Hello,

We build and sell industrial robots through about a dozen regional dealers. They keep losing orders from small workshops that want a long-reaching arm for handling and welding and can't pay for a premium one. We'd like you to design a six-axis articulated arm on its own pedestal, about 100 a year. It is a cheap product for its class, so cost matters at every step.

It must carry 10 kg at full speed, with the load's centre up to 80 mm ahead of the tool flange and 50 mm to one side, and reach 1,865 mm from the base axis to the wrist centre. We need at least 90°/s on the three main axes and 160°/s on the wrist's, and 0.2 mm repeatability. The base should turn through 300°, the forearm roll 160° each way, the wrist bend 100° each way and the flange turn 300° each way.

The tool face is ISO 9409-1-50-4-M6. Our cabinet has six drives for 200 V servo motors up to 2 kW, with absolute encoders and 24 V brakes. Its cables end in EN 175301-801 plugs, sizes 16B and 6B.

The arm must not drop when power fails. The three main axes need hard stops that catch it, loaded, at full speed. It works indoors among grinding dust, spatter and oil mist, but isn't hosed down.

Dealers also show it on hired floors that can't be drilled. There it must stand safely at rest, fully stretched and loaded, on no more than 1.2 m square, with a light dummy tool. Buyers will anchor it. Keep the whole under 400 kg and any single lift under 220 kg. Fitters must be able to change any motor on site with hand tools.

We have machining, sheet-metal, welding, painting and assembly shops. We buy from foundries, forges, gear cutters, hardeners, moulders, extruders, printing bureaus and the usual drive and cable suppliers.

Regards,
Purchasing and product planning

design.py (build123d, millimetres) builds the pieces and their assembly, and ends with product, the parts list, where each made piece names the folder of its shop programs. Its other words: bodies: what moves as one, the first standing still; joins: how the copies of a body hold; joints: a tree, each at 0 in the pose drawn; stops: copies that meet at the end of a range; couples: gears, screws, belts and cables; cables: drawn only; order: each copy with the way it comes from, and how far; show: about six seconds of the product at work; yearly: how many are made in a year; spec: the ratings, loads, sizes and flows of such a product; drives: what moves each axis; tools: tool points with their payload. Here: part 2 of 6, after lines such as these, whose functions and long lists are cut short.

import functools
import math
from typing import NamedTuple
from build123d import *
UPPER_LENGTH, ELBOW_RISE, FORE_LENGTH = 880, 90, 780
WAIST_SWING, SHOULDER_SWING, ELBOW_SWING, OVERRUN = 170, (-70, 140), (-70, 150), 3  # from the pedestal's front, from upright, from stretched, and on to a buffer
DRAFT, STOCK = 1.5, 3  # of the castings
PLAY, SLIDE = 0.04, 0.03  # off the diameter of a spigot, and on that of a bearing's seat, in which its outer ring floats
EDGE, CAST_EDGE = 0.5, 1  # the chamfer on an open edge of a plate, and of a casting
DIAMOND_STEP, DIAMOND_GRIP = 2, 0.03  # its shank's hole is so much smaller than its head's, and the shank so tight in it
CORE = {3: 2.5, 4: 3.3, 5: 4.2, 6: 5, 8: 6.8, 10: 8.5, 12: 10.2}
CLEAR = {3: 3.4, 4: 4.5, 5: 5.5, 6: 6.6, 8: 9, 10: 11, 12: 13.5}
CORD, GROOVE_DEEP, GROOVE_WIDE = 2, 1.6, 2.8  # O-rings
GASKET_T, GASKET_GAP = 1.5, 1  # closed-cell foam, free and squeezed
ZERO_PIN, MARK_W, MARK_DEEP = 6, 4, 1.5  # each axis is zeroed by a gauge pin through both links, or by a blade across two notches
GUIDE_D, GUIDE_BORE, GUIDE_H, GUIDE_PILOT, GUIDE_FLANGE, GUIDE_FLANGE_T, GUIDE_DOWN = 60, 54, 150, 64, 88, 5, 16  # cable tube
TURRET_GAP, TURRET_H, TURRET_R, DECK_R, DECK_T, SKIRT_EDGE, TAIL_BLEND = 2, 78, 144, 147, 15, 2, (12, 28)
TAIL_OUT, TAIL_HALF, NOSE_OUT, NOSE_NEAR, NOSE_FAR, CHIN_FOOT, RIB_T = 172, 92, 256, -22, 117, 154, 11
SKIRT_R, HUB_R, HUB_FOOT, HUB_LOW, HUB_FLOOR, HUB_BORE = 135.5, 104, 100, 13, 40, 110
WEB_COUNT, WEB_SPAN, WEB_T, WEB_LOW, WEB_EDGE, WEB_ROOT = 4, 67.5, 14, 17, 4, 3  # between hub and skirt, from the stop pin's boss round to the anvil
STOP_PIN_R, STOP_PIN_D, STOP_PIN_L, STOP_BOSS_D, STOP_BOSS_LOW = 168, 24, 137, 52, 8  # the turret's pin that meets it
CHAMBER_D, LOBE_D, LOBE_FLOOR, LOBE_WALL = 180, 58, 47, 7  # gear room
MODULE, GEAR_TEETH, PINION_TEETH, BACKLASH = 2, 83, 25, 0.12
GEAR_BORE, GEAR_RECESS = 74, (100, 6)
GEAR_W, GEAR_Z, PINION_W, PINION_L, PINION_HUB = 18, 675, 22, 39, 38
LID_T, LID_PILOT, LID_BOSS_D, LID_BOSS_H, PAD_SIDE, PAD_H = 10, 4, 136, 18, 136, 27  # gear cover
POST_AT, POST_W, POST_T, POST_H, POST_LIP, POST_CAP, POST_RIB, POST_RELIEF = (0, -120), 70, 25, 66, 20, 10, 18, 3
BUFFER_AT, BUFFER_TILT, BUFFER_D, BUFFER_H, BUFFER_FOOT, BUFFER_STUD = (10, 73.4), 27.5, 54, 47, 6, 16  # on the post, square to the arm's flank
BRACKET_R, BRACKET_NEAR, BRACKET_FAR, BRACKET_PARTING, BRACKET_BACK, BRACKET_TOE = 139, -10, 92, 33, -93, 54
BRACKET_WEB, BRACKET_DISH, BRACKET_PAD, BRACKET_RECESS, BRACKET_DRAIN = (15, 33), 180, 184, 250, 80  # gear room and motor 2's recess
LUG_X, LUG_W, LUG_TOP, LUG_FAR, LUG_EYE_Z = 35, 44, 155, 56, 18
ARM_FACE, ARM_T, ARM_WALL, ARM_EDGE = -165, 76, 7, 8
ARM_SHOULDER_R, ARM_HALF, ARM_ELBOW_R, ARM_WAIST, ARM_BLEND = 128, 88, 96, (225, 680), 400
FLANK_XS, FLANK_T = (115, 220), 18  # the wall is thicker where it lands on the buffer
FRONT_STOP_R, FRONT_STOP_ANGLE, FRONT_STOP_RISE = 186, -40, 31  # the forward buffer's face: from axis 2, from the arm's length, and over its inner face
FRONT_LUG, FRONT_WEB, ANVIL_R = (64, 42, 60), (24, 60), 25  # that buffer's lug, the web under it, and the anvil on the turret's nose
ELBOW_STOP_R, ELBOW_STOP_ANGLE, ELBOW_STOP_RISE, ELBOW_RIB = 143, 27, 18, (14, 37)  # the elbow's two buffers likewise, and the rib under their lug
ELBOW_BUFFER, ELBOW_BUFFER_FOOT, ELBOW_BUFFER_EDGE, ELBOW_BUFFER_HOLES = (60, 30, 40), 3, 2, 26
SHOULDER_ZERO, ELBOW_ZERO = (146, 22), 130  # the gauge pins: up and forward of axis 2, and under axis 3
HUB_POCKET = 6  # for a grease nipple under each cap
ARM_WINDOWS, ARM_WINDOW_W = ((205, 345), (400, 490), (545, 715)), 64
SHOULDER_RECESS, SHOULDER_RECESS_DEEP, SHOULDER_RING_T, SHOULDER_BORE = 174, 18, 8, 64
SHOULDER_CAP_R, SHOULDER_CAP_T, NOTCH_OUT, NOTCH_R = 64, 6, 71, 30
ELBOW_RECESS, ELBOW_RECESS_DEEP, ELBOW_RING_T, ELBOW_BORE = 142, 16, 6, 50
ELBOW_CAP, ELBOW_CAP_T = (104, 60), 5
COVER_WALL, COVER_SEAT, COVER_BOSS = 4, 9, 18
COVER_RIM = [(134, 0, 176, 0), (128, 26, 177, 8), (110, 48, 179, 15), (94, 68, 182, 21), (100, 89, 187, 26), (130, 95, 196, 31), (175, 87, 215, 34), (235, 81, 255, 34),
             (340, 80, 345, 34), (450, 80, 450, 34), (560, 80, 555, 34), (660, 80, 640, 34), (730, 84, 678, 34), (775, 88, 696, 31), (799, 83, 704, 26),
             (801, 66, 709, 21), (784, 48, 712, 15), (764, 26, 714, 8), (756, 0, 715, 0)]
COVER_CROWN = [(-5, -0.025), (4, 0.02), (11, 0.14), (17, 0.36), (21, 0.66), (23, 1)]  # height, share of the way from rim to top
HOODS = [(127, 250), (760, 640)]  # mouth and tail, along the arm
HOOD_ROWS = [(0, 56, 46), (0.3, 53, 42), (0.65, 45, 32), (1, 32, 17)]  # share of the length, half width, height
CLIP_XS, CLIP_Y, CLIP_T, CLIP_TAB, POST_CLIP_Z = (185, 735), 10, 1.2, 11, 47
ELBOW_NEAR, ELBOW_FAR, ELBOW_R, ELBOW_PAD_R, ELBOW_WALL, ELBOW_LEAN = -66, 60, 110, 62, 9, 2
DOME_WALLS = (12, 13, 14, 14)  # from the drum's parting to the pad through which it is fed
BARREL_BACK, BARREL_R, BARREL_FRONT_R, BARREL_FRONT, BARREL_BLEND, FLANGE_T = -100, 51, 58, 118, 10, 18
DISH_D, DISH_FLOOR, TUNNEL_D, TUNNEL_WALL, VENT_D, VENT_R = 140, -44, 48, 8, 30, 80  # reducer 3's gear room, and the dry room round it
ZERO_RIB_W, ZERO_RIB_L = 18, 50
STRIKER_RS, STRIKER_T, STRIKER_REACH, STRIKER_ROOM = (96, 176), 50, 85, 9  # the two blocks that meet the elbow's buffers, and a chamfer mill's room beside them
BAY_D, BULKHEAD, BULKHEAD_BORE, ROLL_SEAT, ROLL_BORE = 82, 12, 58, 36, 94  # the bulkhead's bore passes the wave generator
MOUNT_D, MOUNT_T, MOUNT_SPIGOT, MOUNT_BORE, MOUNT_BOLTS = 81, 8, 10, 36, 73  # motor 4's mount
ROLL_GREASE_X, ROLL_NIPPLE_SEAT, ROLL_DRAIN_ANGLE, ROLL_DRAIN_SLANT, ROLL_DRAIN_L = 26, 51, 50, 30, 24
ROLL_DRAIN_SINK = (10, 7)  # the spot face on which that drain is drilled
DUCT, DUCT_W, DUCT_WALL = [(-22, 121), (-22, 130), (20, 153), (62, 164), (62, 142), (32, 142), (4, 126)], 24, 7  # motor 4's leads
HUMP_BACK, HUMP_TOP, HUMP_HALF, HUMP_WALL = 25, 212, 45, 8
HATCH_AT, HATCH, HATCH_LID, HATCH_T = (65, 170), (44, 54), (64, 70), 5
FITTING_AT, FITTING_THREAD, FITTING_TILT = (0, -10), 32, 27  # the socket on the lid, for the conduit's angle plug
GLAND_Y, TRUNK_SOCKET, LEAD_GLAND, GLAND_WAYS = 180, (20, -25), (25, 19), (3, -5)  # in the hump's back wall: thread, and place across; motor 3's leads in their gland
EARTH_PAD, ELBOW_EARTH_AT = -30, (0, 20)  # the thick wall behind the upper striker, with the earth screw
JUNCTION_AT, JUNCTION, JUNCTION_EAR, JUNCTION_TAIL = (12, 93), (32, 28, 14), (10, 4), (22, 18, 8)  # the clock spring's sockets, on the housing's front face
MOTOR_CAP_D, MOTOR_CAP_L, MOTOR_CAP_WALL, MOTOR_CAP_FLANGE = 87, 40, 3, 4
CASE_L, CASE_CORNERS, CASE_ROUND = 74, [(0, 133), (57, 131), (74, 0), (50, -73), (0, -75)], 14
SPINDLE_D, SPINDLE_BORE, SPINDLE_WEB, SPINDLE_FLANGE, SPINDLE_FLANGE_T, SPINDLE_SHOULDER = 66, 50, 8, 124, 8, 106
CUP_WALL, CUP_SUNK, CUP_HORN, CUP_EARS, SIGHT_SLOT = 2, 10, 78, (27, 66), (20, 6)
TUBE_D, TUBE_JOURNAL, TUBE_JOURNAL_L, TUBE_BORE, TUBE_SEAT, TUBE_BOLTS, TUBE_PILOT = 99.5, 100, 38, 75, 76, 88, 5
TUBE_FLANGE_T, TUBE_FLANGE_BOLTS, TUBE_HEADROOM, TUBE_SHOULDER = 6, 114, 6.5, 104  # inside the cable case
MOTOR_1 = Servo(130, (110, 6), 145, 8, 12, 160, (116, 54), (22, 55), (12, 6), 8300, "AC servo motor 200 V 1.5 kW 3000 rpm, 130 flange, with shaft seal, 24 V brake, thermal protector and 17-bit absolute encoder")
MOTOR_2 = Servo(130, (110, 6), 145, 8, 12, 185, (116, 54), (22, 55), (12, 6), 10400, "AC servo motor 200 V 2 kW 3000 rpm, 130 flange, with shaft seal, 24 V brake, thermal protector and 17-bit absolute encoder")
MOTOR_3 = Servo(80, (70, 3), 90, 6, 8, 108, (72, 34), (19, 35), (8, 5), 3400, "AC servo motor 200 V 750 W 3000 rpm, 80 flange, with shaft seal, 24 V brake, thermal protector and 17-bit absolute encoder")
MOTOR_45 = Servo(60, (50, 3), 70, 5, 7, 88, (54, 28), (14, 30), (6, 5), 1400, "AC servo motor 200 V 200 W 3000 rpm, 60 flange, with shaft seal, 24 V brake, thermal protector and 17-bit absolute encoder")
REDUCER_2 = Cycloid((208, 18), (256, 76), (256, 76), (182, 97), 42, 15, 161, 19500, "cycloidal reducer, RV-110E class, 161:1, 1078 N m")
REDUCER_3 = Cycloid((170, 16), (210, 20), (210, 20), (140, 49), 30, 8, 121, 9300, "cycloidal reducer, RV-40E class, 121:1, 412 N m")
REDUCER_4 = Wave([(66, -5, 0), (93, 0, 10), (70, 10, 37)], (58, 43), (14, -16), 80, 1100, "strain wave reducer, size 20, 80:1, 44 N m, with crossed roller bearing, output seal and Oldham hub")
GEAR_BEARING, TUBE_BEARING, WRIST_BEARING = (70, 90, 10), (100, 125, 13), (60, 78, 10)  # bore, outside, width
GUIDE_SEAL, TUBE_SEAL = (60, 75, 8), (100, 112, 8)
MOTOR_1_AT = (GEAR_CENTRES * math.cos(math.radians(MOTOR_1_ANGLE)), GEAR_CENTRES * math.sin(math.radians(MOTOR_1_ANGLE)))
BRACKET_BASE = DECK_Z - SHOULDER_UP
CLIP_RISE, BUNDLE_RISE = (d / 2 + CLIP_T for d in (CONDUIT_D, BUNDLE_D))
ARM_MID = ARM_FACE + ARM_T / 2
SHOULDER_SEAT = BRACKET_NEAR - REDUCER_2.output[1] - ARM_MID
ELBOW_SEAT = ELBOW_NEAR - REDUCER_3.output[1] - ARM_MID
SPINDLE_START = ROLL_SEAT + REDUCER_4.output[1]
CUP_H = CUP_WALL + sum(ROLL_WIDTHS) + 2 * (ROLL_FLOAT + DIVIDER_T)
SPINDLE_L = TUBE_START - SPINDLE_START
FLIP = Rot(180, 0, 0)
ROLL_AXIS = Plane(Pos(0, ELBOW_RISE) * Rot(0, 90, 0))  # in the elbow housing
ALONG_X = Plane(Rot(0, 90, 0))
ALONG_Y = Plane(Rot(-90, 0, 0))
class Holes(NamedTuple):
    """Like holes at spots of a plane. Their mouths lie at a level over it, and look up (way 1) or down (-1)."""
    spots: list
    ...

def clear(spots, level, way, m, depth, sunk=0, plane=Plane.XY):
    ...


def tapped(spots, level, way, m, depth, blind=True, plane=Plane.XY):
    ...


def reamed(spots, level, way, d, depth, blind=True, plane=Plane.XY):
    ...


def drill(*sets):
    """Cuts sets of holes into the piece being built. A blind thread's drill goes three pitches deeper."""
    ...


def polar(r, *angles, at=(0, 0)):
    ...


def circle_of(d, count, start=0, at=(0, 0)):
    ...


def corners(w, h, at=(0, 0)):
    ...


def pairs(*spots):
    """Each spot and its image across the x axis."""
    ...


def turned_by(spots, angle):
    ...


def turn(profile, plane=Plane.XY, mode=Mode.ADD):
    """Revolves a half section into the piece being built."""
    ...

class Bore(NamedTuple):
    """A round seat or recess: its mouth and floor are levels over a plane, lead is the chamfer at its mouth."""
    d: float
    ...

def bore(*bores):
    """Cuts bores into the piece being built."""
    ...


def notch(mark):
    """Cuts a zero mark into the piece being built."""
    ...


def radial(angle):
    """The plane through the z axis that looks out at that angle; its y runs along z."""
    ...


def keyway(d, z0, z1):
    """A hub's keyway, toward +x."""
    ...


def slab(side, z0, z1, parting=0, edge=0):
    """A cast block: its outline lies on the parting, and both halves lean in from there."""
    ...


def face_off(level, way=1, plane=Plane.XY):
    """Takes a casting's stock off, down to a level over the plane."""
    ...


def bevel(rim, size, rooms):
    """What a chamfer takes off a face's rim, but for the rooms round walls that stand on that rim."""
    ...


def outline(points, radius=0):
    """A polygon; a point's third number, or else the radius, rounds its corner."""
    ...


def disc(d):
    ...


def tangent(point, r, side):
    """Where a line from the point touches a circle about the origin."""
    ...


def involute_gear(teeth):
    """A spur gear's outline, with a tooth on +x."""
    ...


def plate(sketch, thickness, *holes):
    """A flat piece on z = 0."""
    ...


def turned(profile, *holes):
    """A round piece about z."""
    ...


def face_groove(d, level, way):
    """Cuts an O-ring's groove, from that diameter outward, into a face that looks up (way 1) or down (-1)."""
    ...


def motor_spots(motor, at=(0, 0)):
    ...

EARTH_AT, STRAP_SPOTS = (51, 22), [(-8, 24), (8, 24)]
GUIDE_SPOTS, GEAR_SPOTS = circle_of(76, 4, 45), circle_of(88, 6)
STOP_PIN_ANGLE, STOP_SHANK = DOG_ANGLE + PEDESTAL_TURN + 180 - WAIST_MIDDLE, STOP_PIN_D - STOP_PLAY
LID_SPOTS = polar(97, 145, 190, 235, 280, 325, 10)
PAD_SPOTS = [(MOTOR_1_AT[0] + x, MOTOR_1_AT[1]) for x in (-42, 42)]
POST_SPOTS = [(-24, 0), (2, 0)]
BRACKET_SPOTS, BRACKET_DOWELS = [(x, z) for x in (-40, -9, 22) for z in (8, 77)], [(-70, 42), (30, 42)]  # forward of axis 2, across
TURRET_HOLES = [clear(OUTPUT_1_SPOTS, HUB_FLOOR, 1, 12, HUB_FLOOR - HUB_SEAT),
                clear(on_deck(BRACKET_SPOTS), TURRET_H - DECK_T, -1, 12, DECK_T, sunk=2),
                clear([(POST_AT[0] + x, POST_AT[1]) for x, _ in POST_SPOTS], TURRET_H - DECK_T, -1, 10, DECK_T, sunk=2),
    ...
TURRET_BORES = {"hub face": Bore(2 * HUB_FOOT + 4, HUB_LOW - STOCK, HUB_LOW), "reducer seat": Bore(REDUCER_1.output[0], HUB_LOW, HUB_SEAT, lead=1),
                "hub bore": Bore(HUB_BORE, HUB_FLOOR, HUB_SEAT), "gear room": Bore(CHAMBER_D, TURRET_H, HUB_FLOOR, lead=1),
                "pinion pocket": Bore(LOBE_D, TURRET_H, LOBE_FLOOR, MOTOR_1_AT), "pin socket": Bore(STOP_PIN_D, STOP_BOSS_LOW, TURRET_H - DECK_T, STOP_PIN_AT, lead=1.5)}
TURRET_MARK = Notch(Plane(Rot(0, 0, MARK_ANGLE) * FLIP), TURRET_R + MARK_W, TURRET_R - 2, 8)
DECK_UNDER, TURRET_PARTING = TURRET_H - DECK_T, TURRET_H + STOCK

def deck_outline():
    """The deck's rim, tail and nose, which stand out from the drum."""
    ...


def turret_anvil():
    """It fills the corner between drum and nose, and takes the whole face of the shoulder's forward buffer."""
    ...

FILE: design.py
@functools.cache
def turret_casting():
    """The drum, the deck, the blend under its tail, the two ribs under its nose, the anvil and the stop pin's boss. The parting is the deck's top."""
    lean, (wide, high) = math.tan(math.radians(DRAFT)), TAIL_BLEND
    with BuildSketch() as boss:
        with Locations(*polar((STOP_PIN_R + SKIRT_R) / 2, STOP_PIN_ANGLE)):
            SlotCenterToCenter(STOP_PIN_R - SKIRT_R, STOP_BOSS_D, rotation=STOP_PIN_ANGLE)
    with BuildPart() as body:
        add(slab(deck_outline(), DECK_UNDER, TURRET_PARTING, TURRET_PARTING))
        chamfer(body.faces().sort_by(Axis.Z)[0].edges(), CAST_EDGE)
        turn([(0, -STOCK), (2 * (TURRET_R - (TURRET_PARTING + STOCK) * lean), -STOCK, STOCK + SKIRT_EDGE), (2 * TURRET_R, TURRET_PARTING), (0, TURRET_PARTING)])
        for z, out in ((DECK_UNDER - high, 0), (DECK_UNDER, wide)):
            with BuildSketch(Plane.XY.offset(z)):
                with Locations((TURRET_R / 2 + out, 0)):
                    Ellipse(TURRET_R / 2 - 2, TURRET_R / 2 + 18)
        loft(ruled=True)
        for y, low in ((NOSE_NEAR + RIB_T / 2 + 1, 2), (NOSE_FAR - RIB_T / 2 - 4, STOP_BOSS_LOW + 2)):
            for z, front in ((DECK_UNDER + CAST_EDGE, NOSE_OUT - 4), (low, CHIN_FOOT)):
                with BuildSketch(Plane.XY.offset(z)):
                    with Locations((-(front + 60) / 2, y)):
                        RectangleRounded(front - 60, RIB_T - 2 * (DECK_UNDER - z) * lean, 2 * CAST_EDGE)
            loft(ruled=True)
        add([turret_anvil(), slab(boss.sketch, STOP_BOSS_LOW, TURRET_PARTING, TURRET_PARTING)])
    return body.part


def turret_room():
    """The cored ring under the deck. It passes round the pinion's pocket, and under the webs that carry the nose's ribs and the anvil through to the hub."""
    with BuildSketch() as webs:
        with PolarLocations((HUB_R + SKIRT_R) / 2, WEB_COUNT, STOP_PIN_ANGLE, WEB_SPAN, endpoint=True):
            Rectangle(SKIRT_R - HUB_R + 20, WEB_T)
    with BuildPart() as room:
        turn([(0, -STOCK), (2 * SKIRT_R - 2, -STOCK), (2 * SKIRT_R - 4, DECK_UNDER, 3), (2 * HUB_R + 2, DECK_UNDER, 3), (2 * HUB_FOOT, HUB_LOW - STOCK), (0, HUB_LOW - STOCK)])
        with Locations((*MOTOR_1_AT, LOBE_FLOOR - LOBE_WALL)):
            Cylinder(LOBE_D / 2 + 22, TURRET_H, align=(Align.CENTER, Align.CENTER, Align.MIN), mode=Mode.SUBTRACT)
        add([slab(web, WEB_LOW, TURRET_PARTING, TURRET_PARTING, WEB_EDGE) for web in webs.faces()], mode=Mode.SUBTRACT)
        fillet(room.edges(Select.NEW), WEB_ROOT)
    return room.part


def make_turret():
    with BuildPart() as turret:
        add(turret_casting())
        add(turret_room(), mode=Mode.SUBTRACT)
        face_off(TURRET_H)
        chamfer(turret.faces().sort_by(Axis.Z)[-1].outer_wire().edges(), CAST_EDGE)
        face_off(0, -1)
        bore(*TURRET_BORES.values())
        drill(*TURRET_HOLES)
        notch(TURRET_MARK)
    return turret.part


GEAR_WEB = GEAR_W - GEAR_RECESS[1]
GEAR_PROFILE = [(GEAR_BORE, 0, 0.5), (MODULE * (GEAR_TEETH + 2), 0), (MODULE * (GEAR_TEETH + 2), GEAR_W), (GEAR_RECESS[0], GEAR_W, 0.5),
                (GEAR_RECESS[0], GEAR_WEB, 1), (GEAR_BORE, GEAR_WEB, 0.5)]
GEAR_HOLES = [clear(GEAR_SPOTS, GEAR_WEB, 1, 5, GEAR_WEB)]
PINION_PROFILE = [(MOTOR_1.shaft[0], 0, 0.5), (MODULE * (PINION_TEETH + 2), 0), (MODULE * (PINION_TEETH + 2), PINION_W), (PINION_HUB, PINION_W, 1),
                  (PINION_HUB, PINION_L, 1), (MOTOR_1.shaft[0], PINION_L, 0.5)]


def grub_holes(hub_d, shaft_d, m, *levels):
    """Set screws' threads over the key."""
    return [tapped([(-z, 0) for z in levels], hub_d / 2, 1, m, (hub_d - shaft_d) / 2 - 1, blind=False, plane=ALONG_X)]


PINION_HOLES = grub_holes(PINION_HUB, MOTOR_1.shaft[0], 5, (PINION_W + PINION_L) / 2)


def make_centre_gear():
    with BuildPart() as gear:
        turn(GEAR_PROFILE)
        extrude(involute_gear(GEAR_TEETH), GEAR_W, dir=(0, 0, 1), mode=Mode.INTERSECT)
        drill(*GEAR_HOLES)
    return gear.part


def make_pinion():
    with BuildPart() as pinion:
        extrude(involute_gear(PINION_TEETH), PINION_L, dir=(0, 0, 1))
        turn(PINION_PROFILE, mode=Mode.INTERSECT)
        keyway(MOTOR_1.shaft[0], 0, PINION_L)
        drill(*PINION_HOLES)
    return pinion.part


PAD_FLOOR = PAD_H - MOTOR_1.spigot[1] - 0.5
LID_PILOT_D = CHAMBER_D - 0.16  # the bearing centres the cover
LID_BEARING_TOP = GEAR_BEARING[2] - LID_PILOT
LID_SEAL_TOP = LID_BEARING_TOP + 1 + GUIDE_SEAL[2]
STRAP_AT = (BUNDLE_RISE, -BUNDLE_RISE - CLIP_TAB)
LID_BORES = {"bearing seat": Bore(GEAR_BEARING[1] + SLIDE, -LID_PILOT, LID_BEARING_TOP + 0.5, lead=0.5), "seal seat": Bore(GUIDE_SEAL[1], LID_BEARING_TOP + 0.5, LID_SEAL_TOP, lead=0.5),
             "tube hole": Bore(GUIDE_D + 3, LID_SEAL_TOP, LID_BOSS_H), "motor seat": Bore(MOTOR_1.spigot[0], PAD_H, PAD_FLOOR, MOTOR_1_AT, lead=0.5),
             "pinion hole": Bore(LOBE_D, PAD_FLOOR, -LID_PILOT, MOTOR_1_AT)}
LID_HOLES = [clear(LID_SPOTS, LID_T, 1, 6, LID_T), clear(PAD_SPOTS, PAD_FLOOR, 1, 6, PAD_FLOOR, sunk=PAD_FLOOR - LID_T),
             tapped(motor_spots(MOTOR_1, MOTOR_1_AT), PAD_H, 1, 8, 15), tapped(polar(80, 348), LID_T, 1, 6, LID_T + LID_PILOT, blind=False),
             tapped([(STRAP_AT[0] + y, STRAP_AT[1] + x) for x, y in STRAP_SPOTS], LID_BOSS_H, 1, 5, 7.6)]


def pad_outline():
    return outline(corners(PAD_SIDE - 4, PAD_SIDE - 4, MOTOR_1_AT), 12)


def gear_cover_outline(r=HUB_R):
    """A disc about axis 1 that runs out straight to the motor's pad."""
    far_right, far_left, near_left, near_right = corners(PAD_SIDE, PAD_SIDE, MOTOR_1_AT)
    left, right = ([p for p in side if math.hypot(*p) > r + 10] for side in ((far_left, near_left), (far_right, near_right)))
    with BuildSketch() as cover:
        Circle(r)
        add(outline([(*tangent(right[-1], r, -1), 0), *right[::-1], *left, (*tangent(left[-1], r, 1), 0), (0, 0, 0)], 12))
    return cover.sketch


def make_gear_cover():
    """It closes the gear room, on flange sealant, slides over the centre gear's upper bearing, and carries motor 1 and the cable tube's seal."""
    with BuildPart() as cover:
        extrude(gear_cover_outline(), LID_T, dir=(0, 0, 1))
        extrude(gear_cover_outline(LID_BOSS_D / 2), LID_BOSS_H, dir=(0, 0, 1))
        extrude(pad_outline(), PAD_H, dir=(0, 0, 1))
        turn([(0, 0), (LID_PILOT_D, 0), (LID_PILOT_D, -LID_PILOT), (0, -LID_PILOT)])
        bore(*LID_BORES.values())
        drill(*LID_HOLES)
    return cover.part


BUFFER_SEAT = Plane(Pos(*BUFFER_AT, POST_T / 2) * Rot(0, 0, BUFFER_TILT) * ALONG_Y.location)
POST_HOLES = [tapped([(x, -POST_T / 2) for x, _ in POST_SPOTS], 0, -1, 10, 20, plane=ALONG_Y), tapped([(0, 0)], 0, 1, 12, BUFFER_STUD + 2, plane=BUFFER_SEAT),
              tapped([(-POST_T / 2, POST_CLIP_Z)], POST_W / 2, 1, 5, 9, plane=ALONG_X)]


def post_outline():
    x, lip, under, tilt = POST_W / 2, POST_W / 2 + POST_LIP, POST_H - POST_CAP, math.radians(BUFFER_TILT)
    (low_x, low_y), = polar(-BUFFER_D / 2 - 2, BUFFER_TILT, at=BUFFER_AT)
    seat = [(x, BUFFER_AT[1] + (x - BUFFER_AT[0]) * math.tan(tilt), 0), (low_x, low_y, 1), (low_x - (POST_H - low_y) * math.tan(tilt), POST_H, 1)]
    return outline([(-x, 0, 0), (x, 0, 0), *seat, (-lip, POST_H, 3), (-lip, under, 3), (-x, under, 6)])


def post_relief():
    """It leaves the cap and a rib standing on the near face."""
    x0, x1, top = POST_RIB - POST_W / 2, POST_W / 2 + 8, POST_H - POST_CAP
    return outline([(x0, -8), (x1, -8), (x1, top), (x0, top)], 6.5)


def make_stop_post():
    """The upper arm meets its buffer 3 degrees past the range, and brings 310 J over the buffer's stroke; the lip is then still 5 degrees off."""
    with BuildPart() as post:
        extrude(post_outline(), POST_T, dir=(0, 0, 1))
        extrude(Pos(0, 0, POST_T) * post_relief(), POST_RELIEF, dir=(0, 0, -1), mode=Mode.SUBTRACT)
        drill(*POST_HOLES)
    return post.part


# ================================================================ axis 2
CASE_2_SPOTS = circle_of(232, 12, 15)
OUTPUT_2_SPOTS = [spot for a in (0, 120, 240) for spot in polar(72, a - 18, a, a + 18) + polar(52, a)]
OUTPUT_2_DOWEL = [(-72, 0)]
across = lambda spots: [(x, -z) for x, z in spots]
BRACKET_SEAT = BRACKET_NEAR + REDUCER_2.spigot[1] + 1
BRACKET_BORES = {"reducer seat": Bore(REDUCER_2.spigot[0], BRACKET_NEAR, BRACKET_SEAT, lead=1), "motor pad": Bore(BRACKET_PAD, BRACKET_WEB[1] + STOCK, BRACKET_WEB[1]),
                 "motor seat": Bore(MOTOR_2.spigot[0], BRACKET_WEB[1], BRACKET_WEB[0], lead=1)}
BRACKET_HOLES = [tapped(CASE_2_SPOTS, BRACKET_NEAR, -1, 10, 18), tapped(motor_spots(MOTOR_2), BRACKET_WEB[1], 1, 8, 10),
                 tapped([(0, -BRACKET_DRAIN)], BRACKET_WEB[1], 1, 8, BRACKET_WEB[1] - BRACKET_WEB[0], blind=False),
                 reamed([SHOULDER_ZERO[::-1]], LUG_FAR, 1, ZERO_PIN, LUG_FAR - BRACKET_NEAR, blind=False),
                 tapped(across(BRACKET_SPOTS), BRACKET_BASE, -1, 12, 25, plane=ALONG_Y), reamed(across(BRACKET_DOWELS[:1]), BRACKET_BASE, -1, 10, 11.5, plane=ALONG_Y),
                 tapped(across([(LUG_X, LUG_EYE_Z)]), LUG_TOP, 1, 12, 18, plane=ALONG_Y), reamed(across(BRACKET_DOWELS[1:]), BRACKET_BASE, -1, 10 - DIAMOND_STEP, 11.5, plane=ALONG_Y)]


@functools.cache
def bracket_casting():
    """The shoulder's drum on its foot, with the lug for the eyebolt."""
    toe, low, high = (BRACKET_TOE, BRACKET_BASE), BRACKET_BASE - 1.5 * STOCK, LUG_TOP + 1.5 * STOCK
    with BuildSketch() as side:
        Circle(BRACKET_R)
        Polygon((BRACKET_BACK, low), (BRACKET_TOE - STOCK, low), toe, tangent(toe, BRACKET_R, 1), (BRACKET_BACK, 0), align=None)
        fillet(side.vertices().sort_by_distance((BRACKET_BACK, -100, 0))[0], 30)
    lug = outline([(LUG_X - LUG_W / 2 - 8, 110), (LUG_X + LUG_W / 2 + 2, 110), (LUG_X + LUG_W / 2, high), (LUG_X - LUG_W / 2, high)])
    with BuildPart() as body:
        add(slab(side.sketch, BRACKET_NEAR - STOCK, BRACKET_FAR, BRACKET_PARTING))
        fillet(body.faces().sort_by(Axis.Z)[-1].edges(), 3)
        add(slab(lug, BRACKET_NEAR + 4, LUG_FAR, BRACKET_PARTING, edge=6))
    return body.part


def bracket_rooms():
    """The hollows on both sides of the web: reducer 2's shallow gear room, and the dry recess in which motor 2 stands."""
    near, seat, (floor, pad) = BRACKET_NEAR - STOCK, BRACKET_SEAT - STOCK, BRACKET_WEB
    throat = REDUCER_2.spigot[0] - 2 * STOCK
    return [turned([(0, near), (throat + 2, near), (throat, seat, 2), (BRACKET_DISH + 1, seat), (BRACKET_DISH, floor, 3), (0, floor)]),
            turned([(0, pad + STOCK), (BRACKET_RECESS - 6, pad + STOCK, 8), (BRACKET_RECESS, BRACKET_FAR - CAST_EDGE), (BRACKET_RECESS + 2 * CAST_EDGE, BRACKET_FAR), (0, BRACKET_FAR)])]


def make_shoulder_bracket():
    with BuildPart() as bracket:
        add(bracket_casting())
        add(bracket_rooms(), mode=Mode.SUBTRACT)
        face_off(BRACKET_NEAR, -1)
        chamfer(bracket.faces().sort_by(Axis.Z)[0].outer_wire().edges(), CAST_EDGE)
        face_off(BRACKET_BASE, -1, ALONG_Y)
        face_off(LUG_TOP, 1, ALONG_Y)
        bore(*BRACKET_BORES.values())
        drill(*BRACKET_HOLES)
    return bracket.part


OUTPUT_3_SPOTS = polar(54, *(side + a for side in (90, 270) for a in (-37.5, -12.5, 12.5, 37.5)))
OUTPUT_3_DOWEL = [(54, 0)]
COVER_SPOTS = pairs((238, 64), (684, 64))
ELBOW_END, ELBOW_BUFFER_SPOTS = (UPPER_LENGTH, 0), circle_of(ELBOW_BUFFER_HOLES, 2)
FRONT_LUG_TOP, ELBOW_LUG_TOP, SEAT_FLOOR = (ARM_T / 2 + high for high in (FRONT_LUG[2], ELBOW_STOP_RISE + ELBOW_BUFFER[1] / 2, 2))
ARM_HOLES = [clear(OUTPUT_2_SPOTS, SHOULDER_SEAT, 1, 12, SHOULDER_SEAT + ARM_T / 2 - SHOULDER_RECESS_DEEP),
             clear([(x + UPPER_LENGTH, y) for x, y in OUTPUT_3_SPOTS], ELBOW_SEAT, 1, 10, ELBOW_SEAT + ARM_T / 2 - ELBOW_RECESS_DEEP),
             tapped(COVER_SPOTS, -ARM_T / 2, -1, 6, 13), tapped([(x, CLIP_Y - CLIP_RISE - CLIP_TAB) for x in CLIP_XS], -ARM_T / 2, -1, 5, ARM_WALL, blind=False)]
ARM_PINS = [reamed(OUTPUT_2_DOWEL, SHOULDER_SEAT, 1, 10 - DIAMOND_STEP, 11.5), reamed([(UPPER_LENGTH + x, y) for x, y in OUTPUT_3_DOWEL], ELBOW_SEAT, 1, 8 - DIAMOND_STEP, 11.5),
            reamed([(SHOULDER_ZERO[0], -SHOULDER_ZERO[1])], ARM_T / 2, 1, ZERO_PIN, ARM_WALL + 1, blind=False), reamed([(UPPER_LENGTH - ELBOW_ZERO, 0)], ELBOW_LUG_TOP, 1, ZERO_PIN, 10)]
HUBS = [((0, 0), SHOULDER_SEAT, SHOULDER_RECESS_DEEP + HUB_POCKET - ARM_T / 2), (ELBOW_END, ELBOW_SEAT, ELBOW_RECESS_DEEP + HUB_POCKET - ARM_T / 2)]
GREASE_WAYS = [Holes([at], floor, -1, CORE[6], seat - floor) for at, seat, floor in HUBS]  # new grease goes in at the output, and leaves by the drain on the motor's side
GREASE_THREADS = [tapped([at], floor, -1, 6, 8) for at, _, floor in HUBS]
ARM_BORES = {"shoulder recess": Bore(SHOULDER_RECESS, -ARM_T / 2, SHOULDER_RECESS_DEEP - ARM_T / 2, lead=1),
             "elbow recess": Bore(ELBOW_RECESS, -ARM_T / 2, ELBOW_RECESS_DEEP - ARM_T / 2, ELBOW_END, lead=1),
             "shoulder seat": Bore(REDUCER_2.output[0], ARM_T / 2, SHOULDER_SEAT, lead=1), "elbow seat": Bore(REDUCER_3.output[0], ARM_T / 2, ELBOW_SEAT, ELBOW_END, lead=1),
             "shoulder pocket": Bore(SHOULDER_BORE, HUBS[0][2] - HUB_POCKET, HUBS[0][2]), "elbow pocket": Bore(ELBOW_BORE, HUBS[1][2] - HUB_POCKET, HUBS[1][2], ELBOW_END)}


def buffer_seat(axis, r, angle, way, high, rise):
    """The seat of a buffer so high, whose face is radial to an axis of the arm and looks that way round it. The seat's y leaves the arm."""
    return Plane(Pos(*axis, ARM_T / 2 + rise) * Rot(0, 0, angle) * Plane((r, -way * high, 0), x_dir=(-way, 0, 0), z_dir=(0, way, 0)).location)


def from_seat(seat, *spots):
    """Spots beside a seat's middle and ahead of it, in the arm's outline."""
    return [tuple(seat.from_local_coords((beside, 0, ahead)))[:2] for beside, ahead in spots]


def seat_cut(seat):
    return outline(from_seat(seat, *corners(FRONT_LUG[0] + 26, 24, (0, 12))), 10.5)


FRONT_BUFFER_SEAT = buffer_seat((0, 0), FRONT_STOP_R, FRONT_STOP_ANGLE, -1, BUFFER_H, FRONT_STOP_RISE)
ELBOW_BUFFER_SEATS = [buffer_seat(ELBOW_END, ELBOW_STOP_R, 180 + way * ELBOW_STOP_ANGLE, way, ELBOW_BUFFER[2], ELBOW_STOP_RISE) for way in (-1, 1)]
BUFFER_THREADS = [tapped([(0, 0)], 0, 1, 12, BUFFER_STUD + 2, plane=FRONT_BUFFER_SEAT), *(tapped(ELBOW_BUFFER_SPOTS, 0, 1, 5, 10, plane=seat) for seat in ELBOW_BUFFER_SEATS)]


def arm_outline(inset=0):
    """Two round ends on a waisted beam."""
    (x0, x1), half, r0, r1 = ARM_WAIST, ARM_HALF - inset, ARM_SHOULDER_R - inset, ARM_ELBOW_R - inset
    start, (dx, dy) = tangent((x0, half), r0, 1), tangent((x1 - UPPER_LENGTH, half), r1, -1)
    with BuildSketch() as side:
        with BuildLine():
            for way in (1, -1):
                FilletPolyline((start[0], way * start[1]), (x0, way * half), (x1, way * half), (UPPER_LENGTH + dx, way * dy), radius=ARM_BLEND)
            ThreePointArc(start, (-r0, 0), (start[0], -start[1]))
            ThreePointArc((UPPER_LENGTH + dx, dy), (UPPER_LENGTH + r1, 0), (UPPER_LENGTH + dx, -dy))
        make_face()
    return side.sketch


@functools.cache
def arm_casting():
    """The beam, and on its inner face a lug for the shoulder's forward buffer and one for the elbow's two."""
    (wide, long, _), face, half = FRONT_LUG, ARM_T / 2, ELBOW_BUFFER[0] / 2 + 2 * STOCK
    front = from_seat(FRONT_BUFFER_SEAT, *corners(wide, long + 2 * STOCK, (0, STOCK - long / 2)))
    elbow = [spot for seat in ELBOW_BUFFER_SEATS for spot in from_seat(seat, (half, STOCK + 1), (-half, STOCK + 1))]
    with BuildPart() as body:
        add(slab(arm_outline(), -face, face, edge=ARM_EDGE))
        add([slab(outline(front, 5), 0, FRONT_LUG_TOP), slab(outline(elbow, 4), face, ELBOW_LUG_TOP, face)])
    return body.part


def arm_windows():
    with BuildSketch() as windows:
        for x0, x1 in ARM_WINDOWS:
            with Locations(((x0 + x1) / 2, 0)):
                RectangleRounded(x1 - x0, ARM_WINDOW_W, 24)
    return windows.sketch


@functools.cache
def arm_room():
    """The cored inside: it runs round the shoulder's hub and the webs under the buffers' lugs, ends at the elbow's hub, and opens under the cover."""
    half = ARM_T / 2 - ARM_WALL
    with BuildPart() as room:
        add(slab(arm_outline(ARM_WALL), -half, half, edge=4))
        Cylinder(REDUCER_2.output[0] / 2 + ARM_WALL, ARM_T, mode=Mode.SUBTRACT)
        with Locations(ELBOW_END):
            Cylinder(ARM_ELBOW_R - ARM_WALL - 6, ARM_T, mode=Mode.SUBTRACT)
        with Locations((UPPER_LENGTH - 50, 0)):
            Box(200, 300, ARM_T, align=(Align.MIN, Align.CENTER, Align.CENTER), mode=Mode.SUBTRACT)
        with BuildSketch(Plane.XY.offset(-ARM_T / 2)):
            with Locations(*((x, y + math.copysign(12, y)) for x, y in COVER_SPOTS)):
                SlotCenterToCenter(24, 20, rotation=90)
        extrude(amount=21, mode=Mode.SUBTRACT)
        (x0, x1), (x, y) = FLANK_XS, tangent((ARM_WAIST[0], ARM_HALF), ARM_SHOULDER_R, 1)
        flank = lambda along: y + (along - x) * (ARM_HALF - y) / (ARM_WAIST[0] - x)
        extrude(outline([(x0 - 20, flank(x0 - 20)), (x0, flank(x0) - FLANK_T), (x1 - 20, flank(x1 - 20) - FLANK_T), (x1, flank(x1))]), ARM_T, both=True, mode=Mode.SUBTRACT)
        extrude(outline(from_seat(FRONT_BUFFER_SEAT, *corners(FRONT_WEB[0], 2 * FRONT_WEB[1])), 10), ARM_T, both=True, mode=Mode.SUBTRACT)
        with Locations((ELBOW_BUFFER_SEATS[0].origin.X, 0, ARM_T / 2)):
            Box(ELBOW_RIB[0], 2 * ARM_ELBOW_R, 2 * ELBOW_RIB[1], mode=Mode.SUBTRACT)
        extrude(Pos(0, 0, 1 - half) * arm_windows(), ARM_WALL + 1, dir=(0, 0, -1))
    return room.part

def make_upper_arm():
    """Its hubs close the reducers' open outputs, on an O-ring, with flange sealant round the bolts.
    Forward at full speed, arm, rotor and weight bring 310 J to the shoulder's buffer of 330; its 30 kN are 55 MPa in the lug.
    The forearm brings 63 J to an elbow buffer of 228, and 182 with its weight and the drive's peak; 24 kN are 18 MPa in that lug."""
    with BuildPart() as arm:
        add(arm_casting())
        add(arm_room(), mode=Mode.SUBTRACT)
        for seat in (FRONT_BUFFER_SEAT, *ELBOW_BUFFER_SEATS):
            extrude(Pos(0, 0, SEAT_FLOOR) * seat_cut(seat), FRONT_LUG[2], dir=(0, 0, 1), mode=Mode.SUBTRACT)
        bore(*ARM_BORES.values())
        drill(*ARM_HOLES, *ARM_PINS, *BUFFER_THREADS, *GREASE_WAYS, *GREASE_THREADS)
    return arm.part


COVER_HOLES = [clear(COVER_SPOTS, COVER_CROWN[-1][0], 1, 6, COVER_CROWN[-1][0], sunk=COVER_CROWN[-1][0] - COVER_SEAT)]


def cover_contour(z, share, wall=0):
    """The cover's outline at a height."""
    half = [(x0 + (x1 - x0) * share, y0 + (y1 - y0) * share) for x0, y0, x1, y1 in COVER_RIM]
    ring = [Vector(x, y, z) for x, y in half + [(x, -y) for x, y in half[-2:0:-1]]]
    inward = [(b - a).normalized().rotate(Axis.Z, -90) for a, b in zip(ring[-1:] + ring, ring[1:] + ring[:1])]
    steps = [math.dist(a, b) ** 0.8 for a, b in zip(COVER_RIM, COVER_RIM[1:])]
    knots = [sum((steps + steps[::-1])[:k]) for k in range(len(ring) + 1)]
    return Wire([Edge.make_spline([p + n * wall for p, n in zip(ring, inward)], periodic=True, parameters=knots)])


def hood(mouth, tail, wall=0):
    """The hood over the conduit: a rounded trapezoid that sinks into the crown."""
    sections = []
    for share, half, high in HOOD_ROWS:
        x = mouth + (tail - mouth) * share + math.copysign(2.5 * wall, mouth - tail) * (share == 0)
        foot, top = half - 1.2 * wall, half - 0.55 * high - 0.6 * wall
        leaning = Pos(x, 0) * Rot(0, math.copysign(2 * DRAFT, tail - mouth) * (1 - 2 * share), 0) * Plane.YZ.location
        sections.append(leaning * outline([(-foot - 2.2, -4 - wall, 0), (foot + 2.2, -4 - wall, 0), (top, high - wall), (-top, high - wall)], 0.45 * half - wall))
    with BuildPart() as tunnel:
        loft(sections)
    return tunnel.part


@functools.cache
def cover_casting():
    with BuildPart() as body:
        add(Solid.make_loft([cover_contour(z, share) for z, share in COVER_CROWN]))
        add([hood(*ends) for ends in HOODS])
    return body.part


@functools.cache
def cover_room():
    levels = [(z - COVER_WALL * abs(z) / COVER_CROWN[-1][0], share, COVER_WALL) for z, share in COVER_CROWN]
    with BuildPart() as room:
        add(Solid.make_loft([cover_contour(*level) for level in levels]))
        add([hood(*ends, COVER_WALL) for ends in HOODS])
        with BuildSketch(Plane.XY.offset(30)):
            with Locations(*((x, y + math.copysign(10, y)) for x, y in COVER_SPOTS)):
                SlotCenterToCenter(20, COVER_BOSS + 2, rotation=90)
        extrude(amount=40, dir=(0, 0, -1), taper=2, mode=Mode.SUBTRACT)
    return room.part


def make_arm_cover():
    with BuildPart() as cover:
        add(cover_casting())
        add(cover_room(), mode=Mode.SUBTRACT)
        face_off(0, -1)
        drill(*COVER_HOLES)
    return cover.part


SHOULDER_CAP_SPOTS, ELBOW_CAP_SPOTS = circle_of(98, 3, 60), circle_of(80, 2)
SHOULDER_RING_HOLES = [clear(OUTPUT_2_SPOTS, SHOULDER_RING_T, 1, 12, SHOULDER_RING_T), tapped(SHOULDER_CAP_SPOTS, SHOULDER_RING_T, 1, 6, SHOULDER_RING_T, blind=False)]
ELBOW_RING_HOLES = [clear(OUTPUT_3_SPOTS, ELBOW_RING_T, 1, 10, ELBOW_RING_T), tapped(ELBOW_CAP_SPOTS, ELBOW_RING_T, 1, 5, ELBOW_RING_T, blind=False)]
SHOULDER_CAP_HOLES = [clear(SHOULDER_CAP_SPOTS, SHOULDER_CAP_T, 1, 6, SHOULDER_CAP_T)]
ELBOW_CAP_HOLES = [clear(ELBOW_CAP_SPOTS, ELBOW_CAP_T, 1, 5, ELBOW_CAP_T)]


def face_ring(recess, hole, thickness, holes):
    """A steel ring that spreads the output bolts' load over the aluminium hub."""
    with BuildPart() as ring:
        with BuildSketch():
            Circle(recess / 2 - 0.5)
            Circle(hole / 2, mode=Mode.SUBTRACT)
        extrude(amount=thickness)
        drill(*holes)
    return ring.part


def make_shoulder_ring():
    return face_ring(SHOULDER_RECESS, SHOULDER_BORE, SHOULDER_RING_T, SHOULDER_RING_HOLES)


def make_elbow_ring():
    return face_ring(ELBOW_RECESS, ELBOW_BORE, ELBOW_RING_T, ELBOW_RING_HOLES)


def make_shoulder_cap():
    with BuildSketch() as lobes:
        Circle(SHOULDER_CAP_R)
        with PolarLocations(NOTCH_OUT, 3):
            Circle(NOTCH_R, mode=Mode.SUBTRACT)
        fillet(lobes.vertices(), 6)
    return plate(lobes.sketch, SHOULDER_CAP_T, *SHOULDER_CAP_HOLES)


def make_elbow_cap():
    with BuildSketch() as oval:
        SlotOverall(*ELBOW_CAP)
    return plate(oval.sketch, ELBOW_CAP_T, *ELBOW_CAP_HOLES)


# ================================================================ axes 3 and 4
CASE_3_SPOTS, CASE_4_SPOTS, OUTPUT_4_SPOTS, OUTPUT_4_DOWEL = circle_of(192, 12, 15), circle_of(82, 6, 30), circle_of(36, 6), [(0, 18)]
CASE_SPOTS = [(side * x, y) for x, y in ((44, 116), (56, 52), (42, -62)) for side in (1, -1)]
CASE_DOWELS, MOTOR_CAP_SPOTS, MOUNT_SPOTS = [(-50, 84), (50, 84)], circle_of(93, 3, 90), circle_of(MOUNT_BOLTS, 4, 20)
CUP_SPOTS = [(side * CUP_EARS[0], CUP_EARS[1]) for side in (1, -1)]
HATCH_SPOTS, JUNCTION_SPOTS = corners(HATCH_LID[0] - 11, HATCH_LID[1] - 16), [(x, (JUNCTION[1] + JUNCTION_EAR[0]) / 2) for x in (-7, 7)]
HATCH_FACE, HUMP_FACE = HUMP_HALF - 1.5, HUMP_BACK + 2.5
VENT_SPOTS = polar(VENT_R, 210, 330)
on_hatch = lambda *spots: [(HATCH_AT[0] + x, HATCH_AT[1] + y) for x, y in spots]
gland_holes = lambda thread, z: Holes([(-z, GLAND_Y - ELBOW_RISE)], HUMP_FACE, -1, thread, HUMP_WALL, "tap", plane=ROLL_AXIS, pitch=1.5)
ROLL_DRAIN = Plane(ROLL_AXIS.location * Rot(0, 0, ROLL_DRAIN_ANGLE) * Pos(BULKHEAD_BORE / 2, 0, ROLL_GREASE_X) * Rot(0, 90 + ROLL_DRAIN_SLANT, 0))
ELBOW_HOLES = {"reducer 3": tapped(CASE_3_SPOTS, ELBOW_NEAR, -1, 8, 14), "motor 3": tapped(motor_spots(MOTOR_3), ELBOW_FAR, 1, 6, 9),
               "lid": tapped(on_hatch(*HATCH_SPOTS), HATCH_FACE, 1, 4, 8), "junction": tapped([(JUNCTION_AT[0] + x, JUNCTION_AT[1] + y) for x, y in JUNCTION_SPOTS], BARREL_FRONT, 1, 4, 9, plane=ROLL_AXIS),
               "case": tapped(CASE_SPOTS, BARREL_FRONT, 1, 6, 11, plane=ROLL_AXIS), "dowel": reamed(CASE_DOWELS[:1], BARREL_FRONT, 1, 6, 9, plane=ROLL_AXIS),
               "diamond pin": reamed(CASE_DOWELS[1:], BARREL_FRONT, 1, 6 - DIAMOND_STEP, 9, plane=ROLL_AXIS),
               "cup": tapped(CUP_SPOTS, BARREL_FRONT, 1, 3, 7, plane=ROLL_AXIS), "cap": tapped(MOTOR_CAP_SPOTS, BARREL_BACK, -1, 3, 7, plane=ROLL_AXIS),
               "reducer 4": tapped(CASE_4_SPOTS, ROLL_SEAT, 1, 5, 11, plane=ROLL_AXIS), "mount": tapped(MOUNT_SPOTS, BULKHEAD, -1, 4, 9, plane=ROLL_AXIS),
               "trunk socket": gland_holes(*TRUNK_SOCKET), "lead gland": gland_holes(*LEAD_GLAND), "earth": tapped(on_hatch(ELBOW_EARTH_AT), EARTH_PAD, 1, 5, 9),
               "roll grease way": Holes([(ROLL_GREASE_X, ELBOW_RISE)], ROLL_NIPPLE_SEAT, 1, CORE[6], ROLL_NIPPLE_SEAT - BULKHEAD_BORE / 2 + 1),
               "roll nipple": tapped([(ROLL_GREASE_X, ELBOW_RISE)], ROLL_NIPPLE_SEAT, 1, 6, 8),
               "roll drain way": Holes([(0, 0)], ROLL_DRAIN_L, 1, CORE[6], ROLL_DRAIN_L + 2, plane=ROLL_DRAIN), "roll drain": tapped([(0, 0)], ROLL_DRAIN_L, 1, 6, 9, plane=ROLL_DRAIN),
               "zero": reamed([(0, -ELBOW_ZERO)], 0, 1, ZERO_PIN, ZERO_RIB_L, blind=False),
               "drain way": Holes([(0, DISH_FLOOR - 4)], ELBOW_R, 1, CORE[8], ELBOW_R - DISH_D / 2 + 2, plane=radial(240)),
               "drain": tapped([(0, DISH_FLOOR - 4)], ELBOW_R, 1, 8, 14, plane=radial(240))}
GLAND_SEATS = [Holes(holes.spots, HUMP_BACK - 2, -1, holes.d + 8, HUMP_FACE - HUMP_BACK + 2, "spot face", plane=ROLL_AXIS) for holes in (ELBOW_HOLES["trunk socket"], ELBOW_HOLES["lead gland"])]
NIPPLE_SEAT = Holes(ELBOW_HOLES["roll nipple"].spots, BARREL_FRONT_R, 1, 16, BARREL_FRONT_R - ROLL_NIPPLE_SEAT, "spot face")
DRAIN_SEAT = Holes([(0, 0)], ROLL_DRAIN_L + ROLL_DRAIN_SINK[1], 1, *ROLL_DRAIN_SINK, "spot face", plane=ROLL_DRAIN)
CUP_SEAT = BARREL_FRONT - CUP_SUNK - 0.5
# The seats of motor 4's mount and of reducer 4 are bored in one set-up from the front
ELBOW_BORES = {"reducer 3 face": Bore(2 * ELBOW_R, -STRIKER_REACH, ELBOW_NEAR), "reducer 3 seat": Bore(REDUCER_3.spigot[0], ELBOW_NEAR, ELBOW_NEAR + REDUCER_3.spigot[1] + 0.5, lead=1),
               "motor 3 face": Bore(2 * ELBOW_PAD_R + 4, ELBOW_FAR + STOCK, ELBOW_FAR), "motor 3 seat": Bore(MOTOR_3.spigot[0], ELBOW_FAR, ELBOW_FAR - 5, lead=0.5),
               "cap face": Bore(2 * BARREL_R + 2, -ELBOW_R, BARREL_BACK, plane=ROLL_AXIS), "motor bay": Bore(BAY_D, BARREL_BACK, BULKHEAD, plane=ROLL_AXIS),
               "cup seat": Bore(TUBE_BEARING[1], BARREL_FRONT, CUP_SEAT, plane=ROLL_AXIS, lead=0.5), "reducer 4 bay": Bore(ROLL_BORE, CUP_SEAT, ROLL_SEAT, plane=ROLL_AXIS, lead=1),
               "reducer 4 seat": Bore(REDUCER_4.steps[0][0], ROLL_SEAT, ROLL_SEAT - 6, plane=ROLL_AXIS, lead=0.5), "mount seat": Bore(BULKHEAD_BORE, BULKHEAD, ROLL_SEAT - 6, plane=ROLL_AXIS, lead=1)}


def case_outline(grow=0):
    """The eight-cornered section of the cable case, about axis 4."""
    right = [(x + grow * (x > 0), y + math.copysign(grow, y) * (y != 0), CASE_ROUND if x and y else 60) for x, y in CASE_CORNERS[::-1]]
    return outline(right + [(-x, y, r) for x, y, r in right[-2:0:-1]])


BARREL_PROFILE = [(0, 0), (2 * BARREL_R, 0), (2 * BARREL_FRONT_R, 55), (2 * BARREL_FRONT_R, BARREL_FRONT - 5), (0, BARREL_FRONT - 5)]


def hump_outline(inset=0):
    back, top = HUMP_BACK + inset, HUMP_TOP - inset
    return outline([(back, ELBOW_RISE + 10, 12), (BARREL_FRONT - 4, ELBOW_RISE + 10, 12), (BARREL_FRONT - 4, top, 12), (back, top, 22 - inset)])


def striker(end):
    """The block that meets a buffer past the lower (0) or upper (1) end of the elbow's range. With its draft, its face is radial where that first touches."""
    (r0, r1), way = STRIKER_RS, 2 * end - 1
    lean = (ARM_MID + ELBOW_LUG_TOP - ELBOW_BUFFER_EDGE) * math.tan(math.radians(DRAFT))
    side = [(r0, way * lean), (r1, way * lean), (r1, way * STRIKER_T / 2), (r0 + 30, way * STRIKER_T), (r0 - 10, way * STRIKER_T)]
    return slab(outline(turned_by(side, 180 + ELBOW_SWING[end] + way * (OVERRUN + ELBOW_STOP_ANGLE)), 5), -STRIKER_REACH, 0)


def elbow_dome():
    """The drum's skin, from its parting to the pad of motor 3."""
    with BuildLine() as dome:
        Spline((ELBOW_R, 0), (ELBOW_R - 10, 32), (ELBOW_PAD_R + 4, ELBOW_FAR - 5), tangents=((ELBOW_LEAN, STOCK - ELBOW_NEAR), (-1, 0.25)))
    return dome.edge()


@functools.cache
def elbow_casting():
    """The drum of axis 3, the barrel of axis 4 blended into it, the junction hump, the front flange, and the two strikers, in which a buffer's 24 kN are 60 MPa."""
    near, far, dome = ELBOW_NEAR - STOCK, ELBOW_FAR + STOCK, elbow_dome()
    with BuildSketch(Plane.XZ) as drum:
        with BuildLine():
            Polyline((0, far), (0, near), (ELBOW_R - ELBOW_LEAN, near), dome @ 0)
            add(dome)
            Polyline(dome @ 1, (ELBOW_PAD_R - 2, far), (0, far))
        make_face()
    between = lambda x0, x1: slab(outline([(x0, -20), (x1, -20), (x1, 260), (x0, 260)]), -90, 90)
    with BuildPart() as flange:
        extrude(ROLL_AXIS.offset(BARREL_FRONT + 2 * STOCK) * case_outline(2), 30, dir=(-1, 0, 0))
        add(between(BARREL_FRONT - FLANGE_T - 2, BARREL_FRONT + 1.5 * STOCK), mode=Mode.INTERSECT)
    with BuildPart() as behind:
        extrude(ROLL_AXIS.offset(BARREL_BACK) * disc(2 * (BARREL_R + BARREL_BLEND)), 30, dir=(-1, 0, 0))
        add(between(BARREL_BACK - 1.5 * STOCK, 0), mode=Mode.SUBTRACT)
    with BuildPart() as body:
        extrude(ROLL_AXIS * Rot(0, 0, 90) * disc(2 * BARREL_R), BARREL_FRONT, both=True)
        revolve(drum.sketch, Axis.Z)
        fillet(body.edges(Select.NEW), BARREL_BLEND)
        add(behind.part, mode=Mode.SUBTRACT)
        turn(BARREL_PROFILE, ROLL_AXIS)
        add(slab(hump_outline(), -HUMP_HALF, HUMP_HALF, edge=6))
        add(flange.part)
        add([striker(0), striker(1)])
        add(slab(outline(corners(ZERO_RIB_W, 2 * (ZERO_RIB_W + 1), (0, 10 - ELBOW_ZERO)), 8), -ZERO_RIB_L, 0))
        (x0, y0), (x1, y1) = DUCT[1:3]
        ridge = [(x0 - 4 * DUCT_WALL, ELBOW_RISE + 30, 0), (HUMP_BACK + HUMP_WALL, ELBOW_RISE + 30, 0), (HUMP_BACK + HUMP_WALL, y1 + 2 * DUCT_WALL, 0), (x0 - DUCT_WALL, y0 + DUCT_WALL - 3, 0)]
        add(slab(outline(ridge), -DUCT_W / 2 - DUCT_WALL, DUCT_W / 2 + DUCT_WALL))
    return body.part


@functools.cache
def elbow_grease_room():
    """A shallow dish behind reducer 3, and a tunnel round its input gear: a quarter of a litre."""
    near, seat, far = ELBOW_NEAR - STOCK, ELBOW_BORES["reducer 3 seat"], ELBOW_BORES["motor 3 seat"]
    return turned([(0, near), (seat.d - 2 * STOCK, near), (seat.d - 2 * STOCK, seat.floor - STOCK), (DISH_D, seat.floor - STOCK), (DISH_D, DISH_FLOOR, 2), (TUNNEL_D, DISH_FLOOR, 2),
                   (TUNNEL_D, far.floor + STOCK), (far.d - 2 * STOCK, far.floor + STOCK), (far.d - 2 * STOCK, ELBOW_FAR + STOCK), (0, ELBOW_FAR + STOCK)])


@functools.cache
def elbow_dry_room():
    """The drum's hollow round the tunnel, open on the far side by its core's two prints. Its wall grows toward the pad, so that it freezes in that order."""
    inner, floor, dome = TUNNEL_D / 2 + TUNNEL_WALL, DISH_FLOOR + TUNNEL_WALL, elbow_dome()
    vault = [dome @ (k / 3) + (dome % (k / 3)).rotate(Axis.Z, 90) * wall for k, wall in enumerate(DOME_WALLS)]
    with BuildSketch(Plane.XZ) as hollow:
        with BuildLine():
            Spline(*vault)
            FilletPolyline(vault[-1], (inner, vault[-1].Y), (inner, floor), (ELBOW_R - ELBOW_WALL - ELBOW_LEAN / 2, floor), vault[0], radius=6)
        make_face()
    with BuildPart() as room:
        revolve(hollow.sketch, Axis.Z)
        with Locations((0, TUNNEL_D / 2)):
            Box(3 * ELBOW_R, ELBOW_R, 3 * ELBOW_R, align=(Align.CENTER, Align.MIN, Align.CENTER), mode=Mode.SUBTRACT)
        with Locations(*((x, y, ELBOW_FAR / 2) for x, y in VENT_SPOTS)):
            Cylinder(VENT_D / 2, ELBOW_FAR)
    return room.part


@functools.cache
def elbow_wiring_room():
    """The hump's inside, with the earth screw's pad; it is open to the cable case, to the hatch and by a duct to the motor bay."""
    with BuildPart() as room:
        add(slab(hump_outline(HUMP_WALL), HUMP_WALL - HUMP_HALF, HUMP_HALF - HUMP_WALL - 5, edge=5))
        with Locations((BARREL_FRONT - FLANGE_T, 0)):
            Box(50, 600, 200, align=(Align.MIN, Align.CENTER, Align.CENTER), mode=Mode.SUBTRACT)
        turn(BARREL_PROFILE, ROLL_AXIS, mode=Mode.SUBTRACT)
        extrude(Pos(0, 0, EARTH_PAD) * outline(corners(HATCH[0] - 2, HATCH[1], HATCH_AT), 6), HUMP_HALF, dir=(0, 0, -1), mode=Mode.SUBTRACT)
        extrude(ROLL_AXIS.offset(BARREL_FRONT + 2 * STOCK) * front_window(), FLANGE_T + 8 + 2 * STOCK, dir=(-1, 0, 0))
        extrude(Pos(0, 0, HUMP_HALF) * outline(corners(*HATCH, HATCH_AT), 8), 20, dir=(0, 0, -1))
        extrude(outline(DUCT), DUCT_W / 2, both=True)
    return room.part


def front_window():
    return outline(corners(56, 32, (0, 90)), 10)


def hatch_seat():
    return outline(corners(HATCH_LID[0] + 2, HATCH_LID[1] + 2, HATCH_AT), 11)


def case_seat():
    """The front flange's face; its cut runs up the lower striker, 3 clear of the cable case."""
    return ROLL_AXIS.offset(BARREL_FRONT) * case_outline(3)


def horn_notch():
    """Room for the horn of the clock spring's cup."""
    return ROLL_AXIS.offset(CUP_SEAT) * outline(corners(32, 32, (-4, CUP_HORN - 12)), 6.5)


def elbow_rims():
    """The reducer's face and the front flange's, each with the room round the strikers at which its chamfer stops."""
    r, strikers = ELBOW_R - ELBOW_LEAN * ELBOW_NEAR / (ELBOW_NEAR - STOCK), striker(0) + striker(1)
    faces = [(Plane(Pos(0, 0, ELBOW_NEAR) * FLIP), disc(2 * r)), (ROLL_AXIS.offset(BARREL_FRONT), case_outline(2))]
    return [(plane * rim, [offset(root, STRIKER_ROOM) for root in section(strikers, plane).faces()]) for plane, rim in faces]


def make_elbow_housing():
    """No plug lies in the hump: it holds only the loom from the two sockets on its outside to motors 3 and 4 and to the connector on its front."""
    chamfers = [bevel(rim, CAST_EDGE, rooms) for rim, rooms in elbow_rims()]
    with BuildPart() as housing:
        add(elbow_casting())
        add([elbow_grease_room(), elbow_dry_room(), elbow_wiring_room()], mode=Mode.SUBTRACT)
        for seat in (case_seat(), horn_notch()):
            extrude(seat, CASE_L, dir=(1, 0, 0), mode=Mode.SUBTRACT)
        extrude(Pos(0, 0, HATCH_FACE) * hatch_seat(), 2, dir=(0, 0, 1), mode=Mode.SUBTRACT)
        bore(*ELBOW_BORES.values())
        add(chamfers, mode=Mode.SUBTRACT)
        drill(*GLAND_SEATS, NIPPLE_SEAT, DRAIN_SEAT, *ELBOW_HOLES.values())
    return housing.part


HATCH_HOLES = [clear(HATCH_SPOTS, HATCH_T, 1, 4, HATCH_T), Holes([FITTING_AT], HATCH_T, 1, FITTING_THREAD, HATCH_T, "tap", pitch=1.5)]


def make_junction_lid():
    return plate(outline(corners(*HATCH_LID), 10), HATCH_T, *HATCH_HOLES)


def gasket(sketch, window, spots, m):
    """Foam with a sticky back; the cover's screws squeeze it by a third."""
    with BuildPart() as foam:
        with BuildSketch():
            add(sketch)
            add(window, mode=Mode.SUBTRACT)
            with Locations(*spots):
                Circle(CLEAR[m] / 2, mode=Mode.SUBTRACT)
        extrude(amount=GASKET_T)
    return foam.part


def make_junction_gasket():
    return gasket(outline(corners(*HATCH_LID), 10), outline(corners(*HATCH), 8), HATCH_SPOTS, 4)


MOTOR_CAP_PROFILE = [(MOTOR_CAP_D - 2 * MOTOR_CAP_WALL, 0, 0.5), (2 * BARREL_R, 0, 0.5), (2 * BARREL_R, MOTOR_CAP_FLANGE, 0.5), (MOTOR_CAP_D, MOTOR_CAP_FLANGE),
                     (MOTOR_CAP_D, MOTOR_CAP_L, 3), (0, MOTOR_CAP_L), (0, MOTOR_CAP_L - 4), (MOTOR_CAP_D - 2 * MOTOR_CAP_WALL, MOTOR_CAP_L - 4)]
MOTOR_CAP_HOLES = [clear([(x, -y) for x, y in MOTOR_CAP_SPOTS], MOTOR_CAP_FLANGE, 1, 3, MOTOR_CAP_FLANGE)]


def make_motor_cap():
    """It goes on with flange sealant."""
    return turned(MOTOR_CAP_PROFILE, *MOTOR_CAP_HOLES)


MOUNT_RECESS = MOTOR_45.spigot[1] + 0.5 - MOUNT_T
MOUNT_PROFILE = [(MOTOR_45.spigot[0], -MOUNT_T, 0.3), (MOUNT_D, -MOUNT_T, 0.3), (MOUNT_D, 0, 0.5), (BULKHEAD_BORE - PLAY, 0), (BULKHEAD_BORE - PLAY, MOUNT_SPIGOT, 1),
                 (MOUNT_BORE, MOUNT_SPIGOT, 0.5), (MOUNT_BORE, MOUNT_RECESS, 0.5), (MOTOR_45.spigot[0], MOUNT_RECESS)]
MOUNT_GROOVE, MOTOR_4_GROOVE = (BULKHEAD_BORE - 2 * GROOVE_DEEP, 4, 4 + GROOVE_WIDE), MOTOR_45.spigot[0] + 3
MOUNT_HOLES = [clear(MOUNT_SPOTS, -MOUNT_T, -1, 4, MOUNT_T), tapped(motor_spots(MOTOR_45), -MOUNT_T, -1, 5, MOUNT_T, blind=False)]


def make_motor_mount():
    """Motor 4, this mount and the wave generator are joined on the bench, and go in and out as one through the motor cap. Its two O-rings shut the grease room."""
    d, z0, z1 = MOUNT_GROOVE
    with BuildPart() as mount:
        turn(MOUNT_PROFILE)
        turn([(d, z0), (BULKHEAD_BORE, z0), (BULKHEAD_BORE, z1), (d, z1)], mode=Mode.SUBTRACT)
        face_groove(MOTOR_4_GROOVE, -MOUNT_T, -1)
        drill(*MOUNT_HOLES)
    return mount.part


def ring_profile(inside, outside, length, edge=0.5):
    return [(inside, 0, edge), (outside, 0, edge), (outside, length, edge), (inside, length, edge)]


TUBE_SPOTS, TUBE_DOWEL = polar(TUBE_BOLTS / 2, *(side * a for a in (35, 60, 120, 145) for side in (1, -1))), polar(TUBE_BOLTS / 2, 90)
TUBE_FLANGE_SPOTS, TUBE_FLANGE_DOWEL = circle_of(TUBE_FLANGE_BOLTS, 12, 15), polar(TUBE_FLANGE_BOLTS / 2, 90)
SPRING_FLOOR = BARREL_FRONT - CUP_SUNK - SPINDLE_START  # the cup's underside, along the spindle
SPINDLE_NECK, SPINDLE_BACK = SPRING_FLOOR + CUP_H, SPINDLE_L - SPINDLE_FLANGE_T
